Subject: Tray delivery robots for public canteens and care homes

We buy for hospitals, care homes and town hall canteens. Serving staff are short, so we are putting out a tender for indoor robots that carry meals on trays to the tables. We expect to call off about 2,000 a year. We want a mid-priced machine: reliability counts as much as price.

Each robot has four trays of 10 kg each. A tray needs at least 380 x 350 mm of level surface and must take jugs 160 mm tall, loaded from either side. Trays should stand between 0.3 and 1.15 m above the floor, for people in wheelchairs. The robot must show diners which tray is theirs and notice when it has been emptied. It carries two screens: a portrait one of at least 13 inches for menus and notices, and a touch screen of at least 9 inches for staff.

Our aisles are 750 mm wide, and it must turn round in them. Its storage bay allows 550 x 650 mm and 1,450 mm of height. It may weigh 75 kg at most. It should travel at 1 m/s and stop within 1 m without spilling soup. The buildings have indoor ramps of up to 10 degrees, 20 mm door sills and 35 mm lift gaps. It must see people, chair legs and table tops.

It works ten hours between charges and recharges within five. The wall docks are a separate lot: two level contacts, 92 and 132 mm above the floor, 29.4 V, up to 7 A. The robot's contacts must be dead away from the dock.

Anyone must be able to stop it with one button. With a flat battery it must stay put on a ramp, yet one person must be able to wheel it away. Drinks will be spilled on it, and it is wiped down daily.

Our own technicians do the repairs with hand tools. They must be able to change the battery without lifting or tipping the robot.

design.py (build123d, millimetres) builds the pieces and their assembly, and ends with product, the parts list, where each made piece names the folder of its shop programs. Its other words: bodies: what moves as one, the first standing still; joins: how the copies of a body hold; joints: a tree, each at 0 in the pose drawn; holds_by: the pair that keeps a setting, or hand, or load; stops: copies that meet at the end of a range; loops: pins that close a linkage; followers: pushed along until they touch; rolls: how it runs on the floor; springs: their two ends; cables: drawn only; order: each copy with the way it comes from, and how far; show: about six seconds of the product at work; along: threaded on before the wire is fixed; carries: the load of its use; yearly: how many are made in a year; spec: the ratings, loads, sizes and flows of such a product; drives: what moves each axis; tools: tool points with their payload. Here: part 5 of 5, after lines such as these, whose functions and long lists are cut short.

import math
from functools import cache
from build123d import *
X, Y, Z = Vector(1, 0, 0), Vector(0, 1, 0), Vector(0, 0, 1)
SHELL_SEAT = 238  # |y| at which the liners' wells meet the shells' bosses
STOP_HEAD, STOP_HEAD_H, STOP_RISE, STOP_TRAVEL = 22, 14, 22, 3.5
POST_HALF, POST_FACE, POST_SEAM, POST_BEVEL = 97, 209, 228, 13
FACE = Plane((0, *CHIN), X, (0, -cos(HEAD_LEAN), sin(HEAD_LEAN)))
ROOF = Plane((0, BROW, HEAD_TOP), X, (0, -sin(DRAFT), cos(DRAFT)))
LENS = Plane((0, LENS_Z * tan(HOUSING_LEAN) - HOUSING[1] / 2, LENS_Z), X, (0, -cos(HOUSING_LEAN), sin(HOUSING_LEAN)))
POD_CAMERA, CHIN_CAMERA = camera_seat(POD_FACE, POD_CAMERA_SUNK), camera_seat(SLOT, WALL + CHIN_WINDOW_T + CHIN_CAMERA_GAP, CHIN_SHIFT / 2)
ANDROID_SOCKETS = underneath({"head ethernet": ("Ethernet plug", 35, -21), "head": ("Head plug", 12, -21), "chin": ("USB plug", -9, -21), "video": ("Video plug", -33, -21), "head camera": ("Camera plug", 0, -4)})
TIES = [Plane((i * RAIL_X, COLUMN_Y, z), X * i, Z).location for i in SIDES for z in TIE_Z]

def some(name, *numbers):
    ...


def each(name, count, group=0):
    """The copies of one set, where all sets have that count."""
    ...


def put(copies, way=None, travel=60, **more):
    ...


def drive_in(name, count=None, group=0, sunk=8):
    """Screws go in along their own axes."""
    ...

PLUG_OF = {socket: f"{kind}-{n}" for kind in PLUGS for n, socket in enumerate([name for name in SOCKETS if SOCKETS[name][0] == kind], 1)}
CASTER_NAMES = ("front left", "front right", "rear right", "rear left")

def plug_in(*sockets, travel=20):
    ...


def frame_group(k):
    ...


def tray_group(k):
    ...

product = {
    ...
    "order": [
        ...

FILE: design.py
        *[step for k in range(2) for step in (frame_group(k), put(f"@frame {k + 1}", Z, 50))], drive_in("Foot screw"),
        put(each("Sill", 2), Z, 50), drive_in("Deck screw"), drive_in("Sill screw"),
        put("Deck cover-1", Z, 820), drive_in("Cover screw"), put(each("Cable tie", len(TIES)), in_place="tied"),
        {"group": "head bracket", "steps": [put("Head bracket-1"), put("Depth camera-2", CHIN_CAMERA.z_dir, 20), drive_in("Camera screw", 2, 1), plug_in("at chin")]},
        put("@head bracket", -Y), drive_in("Head bracket screw"),
        {"group": "column liner", "steps": [put("Column liner-1"), put(each("Tray sensor", 4), Y, 15), put("Light board-1", -Y, 20), drive_in("Light board screw")]},
        put("@column liner", path=[[0, 0, 5.5], [0, 11.5, 0], [0, 0, 20], [0, 50, 0], [500, 0, 0]]), drive_in("Liner screw", 4),
        {"group": "post liner", "steps": [put("Post liner-1"), put("Service socket-1", Y, 20), drive_in("Socket screw")]},
        put("@post liner", -Y), drive_in("Liner screw", 4, 1), put(PLUG_OF["at service"], path=[[0, 0, -12], [0, 60, 0]]),
        # The trays' leads are threaded through the liner and plugged from the column's open front.
        *[step for k in range(4) for step in (tray_group(k), put(f"@tray {k + 1}", path=[[0, 0, 14], [480, 0, 0]]), drive_in("Tray bolt", 2, k))],
        drive_in("Tray bolt", 2, 4), put(each("Tray pin", 6), Y, 60),
        {"group": "bezel", "steps": [put("Screen bezel-1"), put("Screen tape-1", -FACE.z_dir, 20), put("Touch screen-1", -FACE.z_dir, 20)]},
        {"group": "head screen", "steps": [put("Screen back-1"), put("Screen tape-2", FACE.z_dir, 10), put("Android board-1", FACE.z_dir, 20), drive_in("Android screw"), put("@bezel", FACE.z_dir, 30), drive_in("Bezel screw")]},
        {"group": "head camera", "steps": [put("Camera housing-1"), put("Head camera-1", LENS.z_dir, 12)]},
        {"group": "column", "steps": [
            put("Column shell-1"), put("Panel tape-1", -Y, 20), put("Portrait screen-1", -Y, 20), put("Chin window-1", Y, 80), put(each("Antenna", 2), Y, 40), put("@head screen", FACE.z_dir, 20), drive_in("Screen screw"),
            put("Head fascia-1", ROOF.z_dir, 10), put("@head camera", ROOF.z_dir, 10), drive_in("Housing screw"),
            put(["Stop button body-1", "Stop button head-1"], ROOF.z_dir, 35), put("Panel nut-2", -ROOF.z_dir, 30),
            put(["Stop button body-2", "Stop button head-2"], -Y, 35), put("Panel nut-9", Y, 30), plug_in(*ANDROID_SOCKETS, travel=25)]},
        # Column and post shells are plugged while they stand off the frames; the loops in their leads then hang inside.
        put("@column", -Y, 260), drive_in("Column screw"),
        {"group": "post", "steps": [put("Post shell-1"), put(["Release button-1", "Power button-1"], Y, 30), put(each("Panel nut", 2, 1), -Y, 25)]},
        put("@post", Y), drive_in("Post screw", sunk=SHELL_SEAT - POST_FACE + 5),
        {"group": "retainer", "steps": [put("Battery retainer-1"), put("Battery pad-1", -Y, 10)]},
        put("Battery-1", Y, 260), put("@retainer", Y, 60), drive_in("Retainer screw"),
        {"group": "door", "steps": [
            put("Battery door-1"), put(each("Charging bar", 2), Y, 15), drive_in("Bar screw"), put(each("Ring terminal", 2), -Y, 15), put(each("Terminal washer", 2), -Y, 20), drive_in("Terminal screw", sunk=18),
            put(["Dock sensor-1", "Charge socket-1"], Y, 20), put(some("Panel nut", 5, 6), -Y, 15)]},
        put("@door", Y, 30), drive_in("Door screw"),
    ],
    "show": [
        {"light": True, "seconds": 0.3},
        {"move": {"roll": 600}, "seconds": 1.8},
        {"move": {"stop button": STOP_TRAVEL}, "seconds": 0.3},
        {"move": {"stop button": 0}, "seconds": 0.3},
        {"move": {f"{name} swivel": 180 for name in CASTER_NAMES}, "seconds": 0.7},
        {"move": {"roll": 0}, "seconds": 1.8},
    ],
    # The mean in service, loaded and moving half the time: electronics 31 W, traction 16, brakes 3, and 5 for the drive's logic, relay and converter.
    # Nine tenths of the pack's 648 Wh last 10.6 hours.
    "spec": {"size": [490, 580, 1290], "grams": 66000, "volts": 25.9, "watts": 55, "run_hours": 10},
}
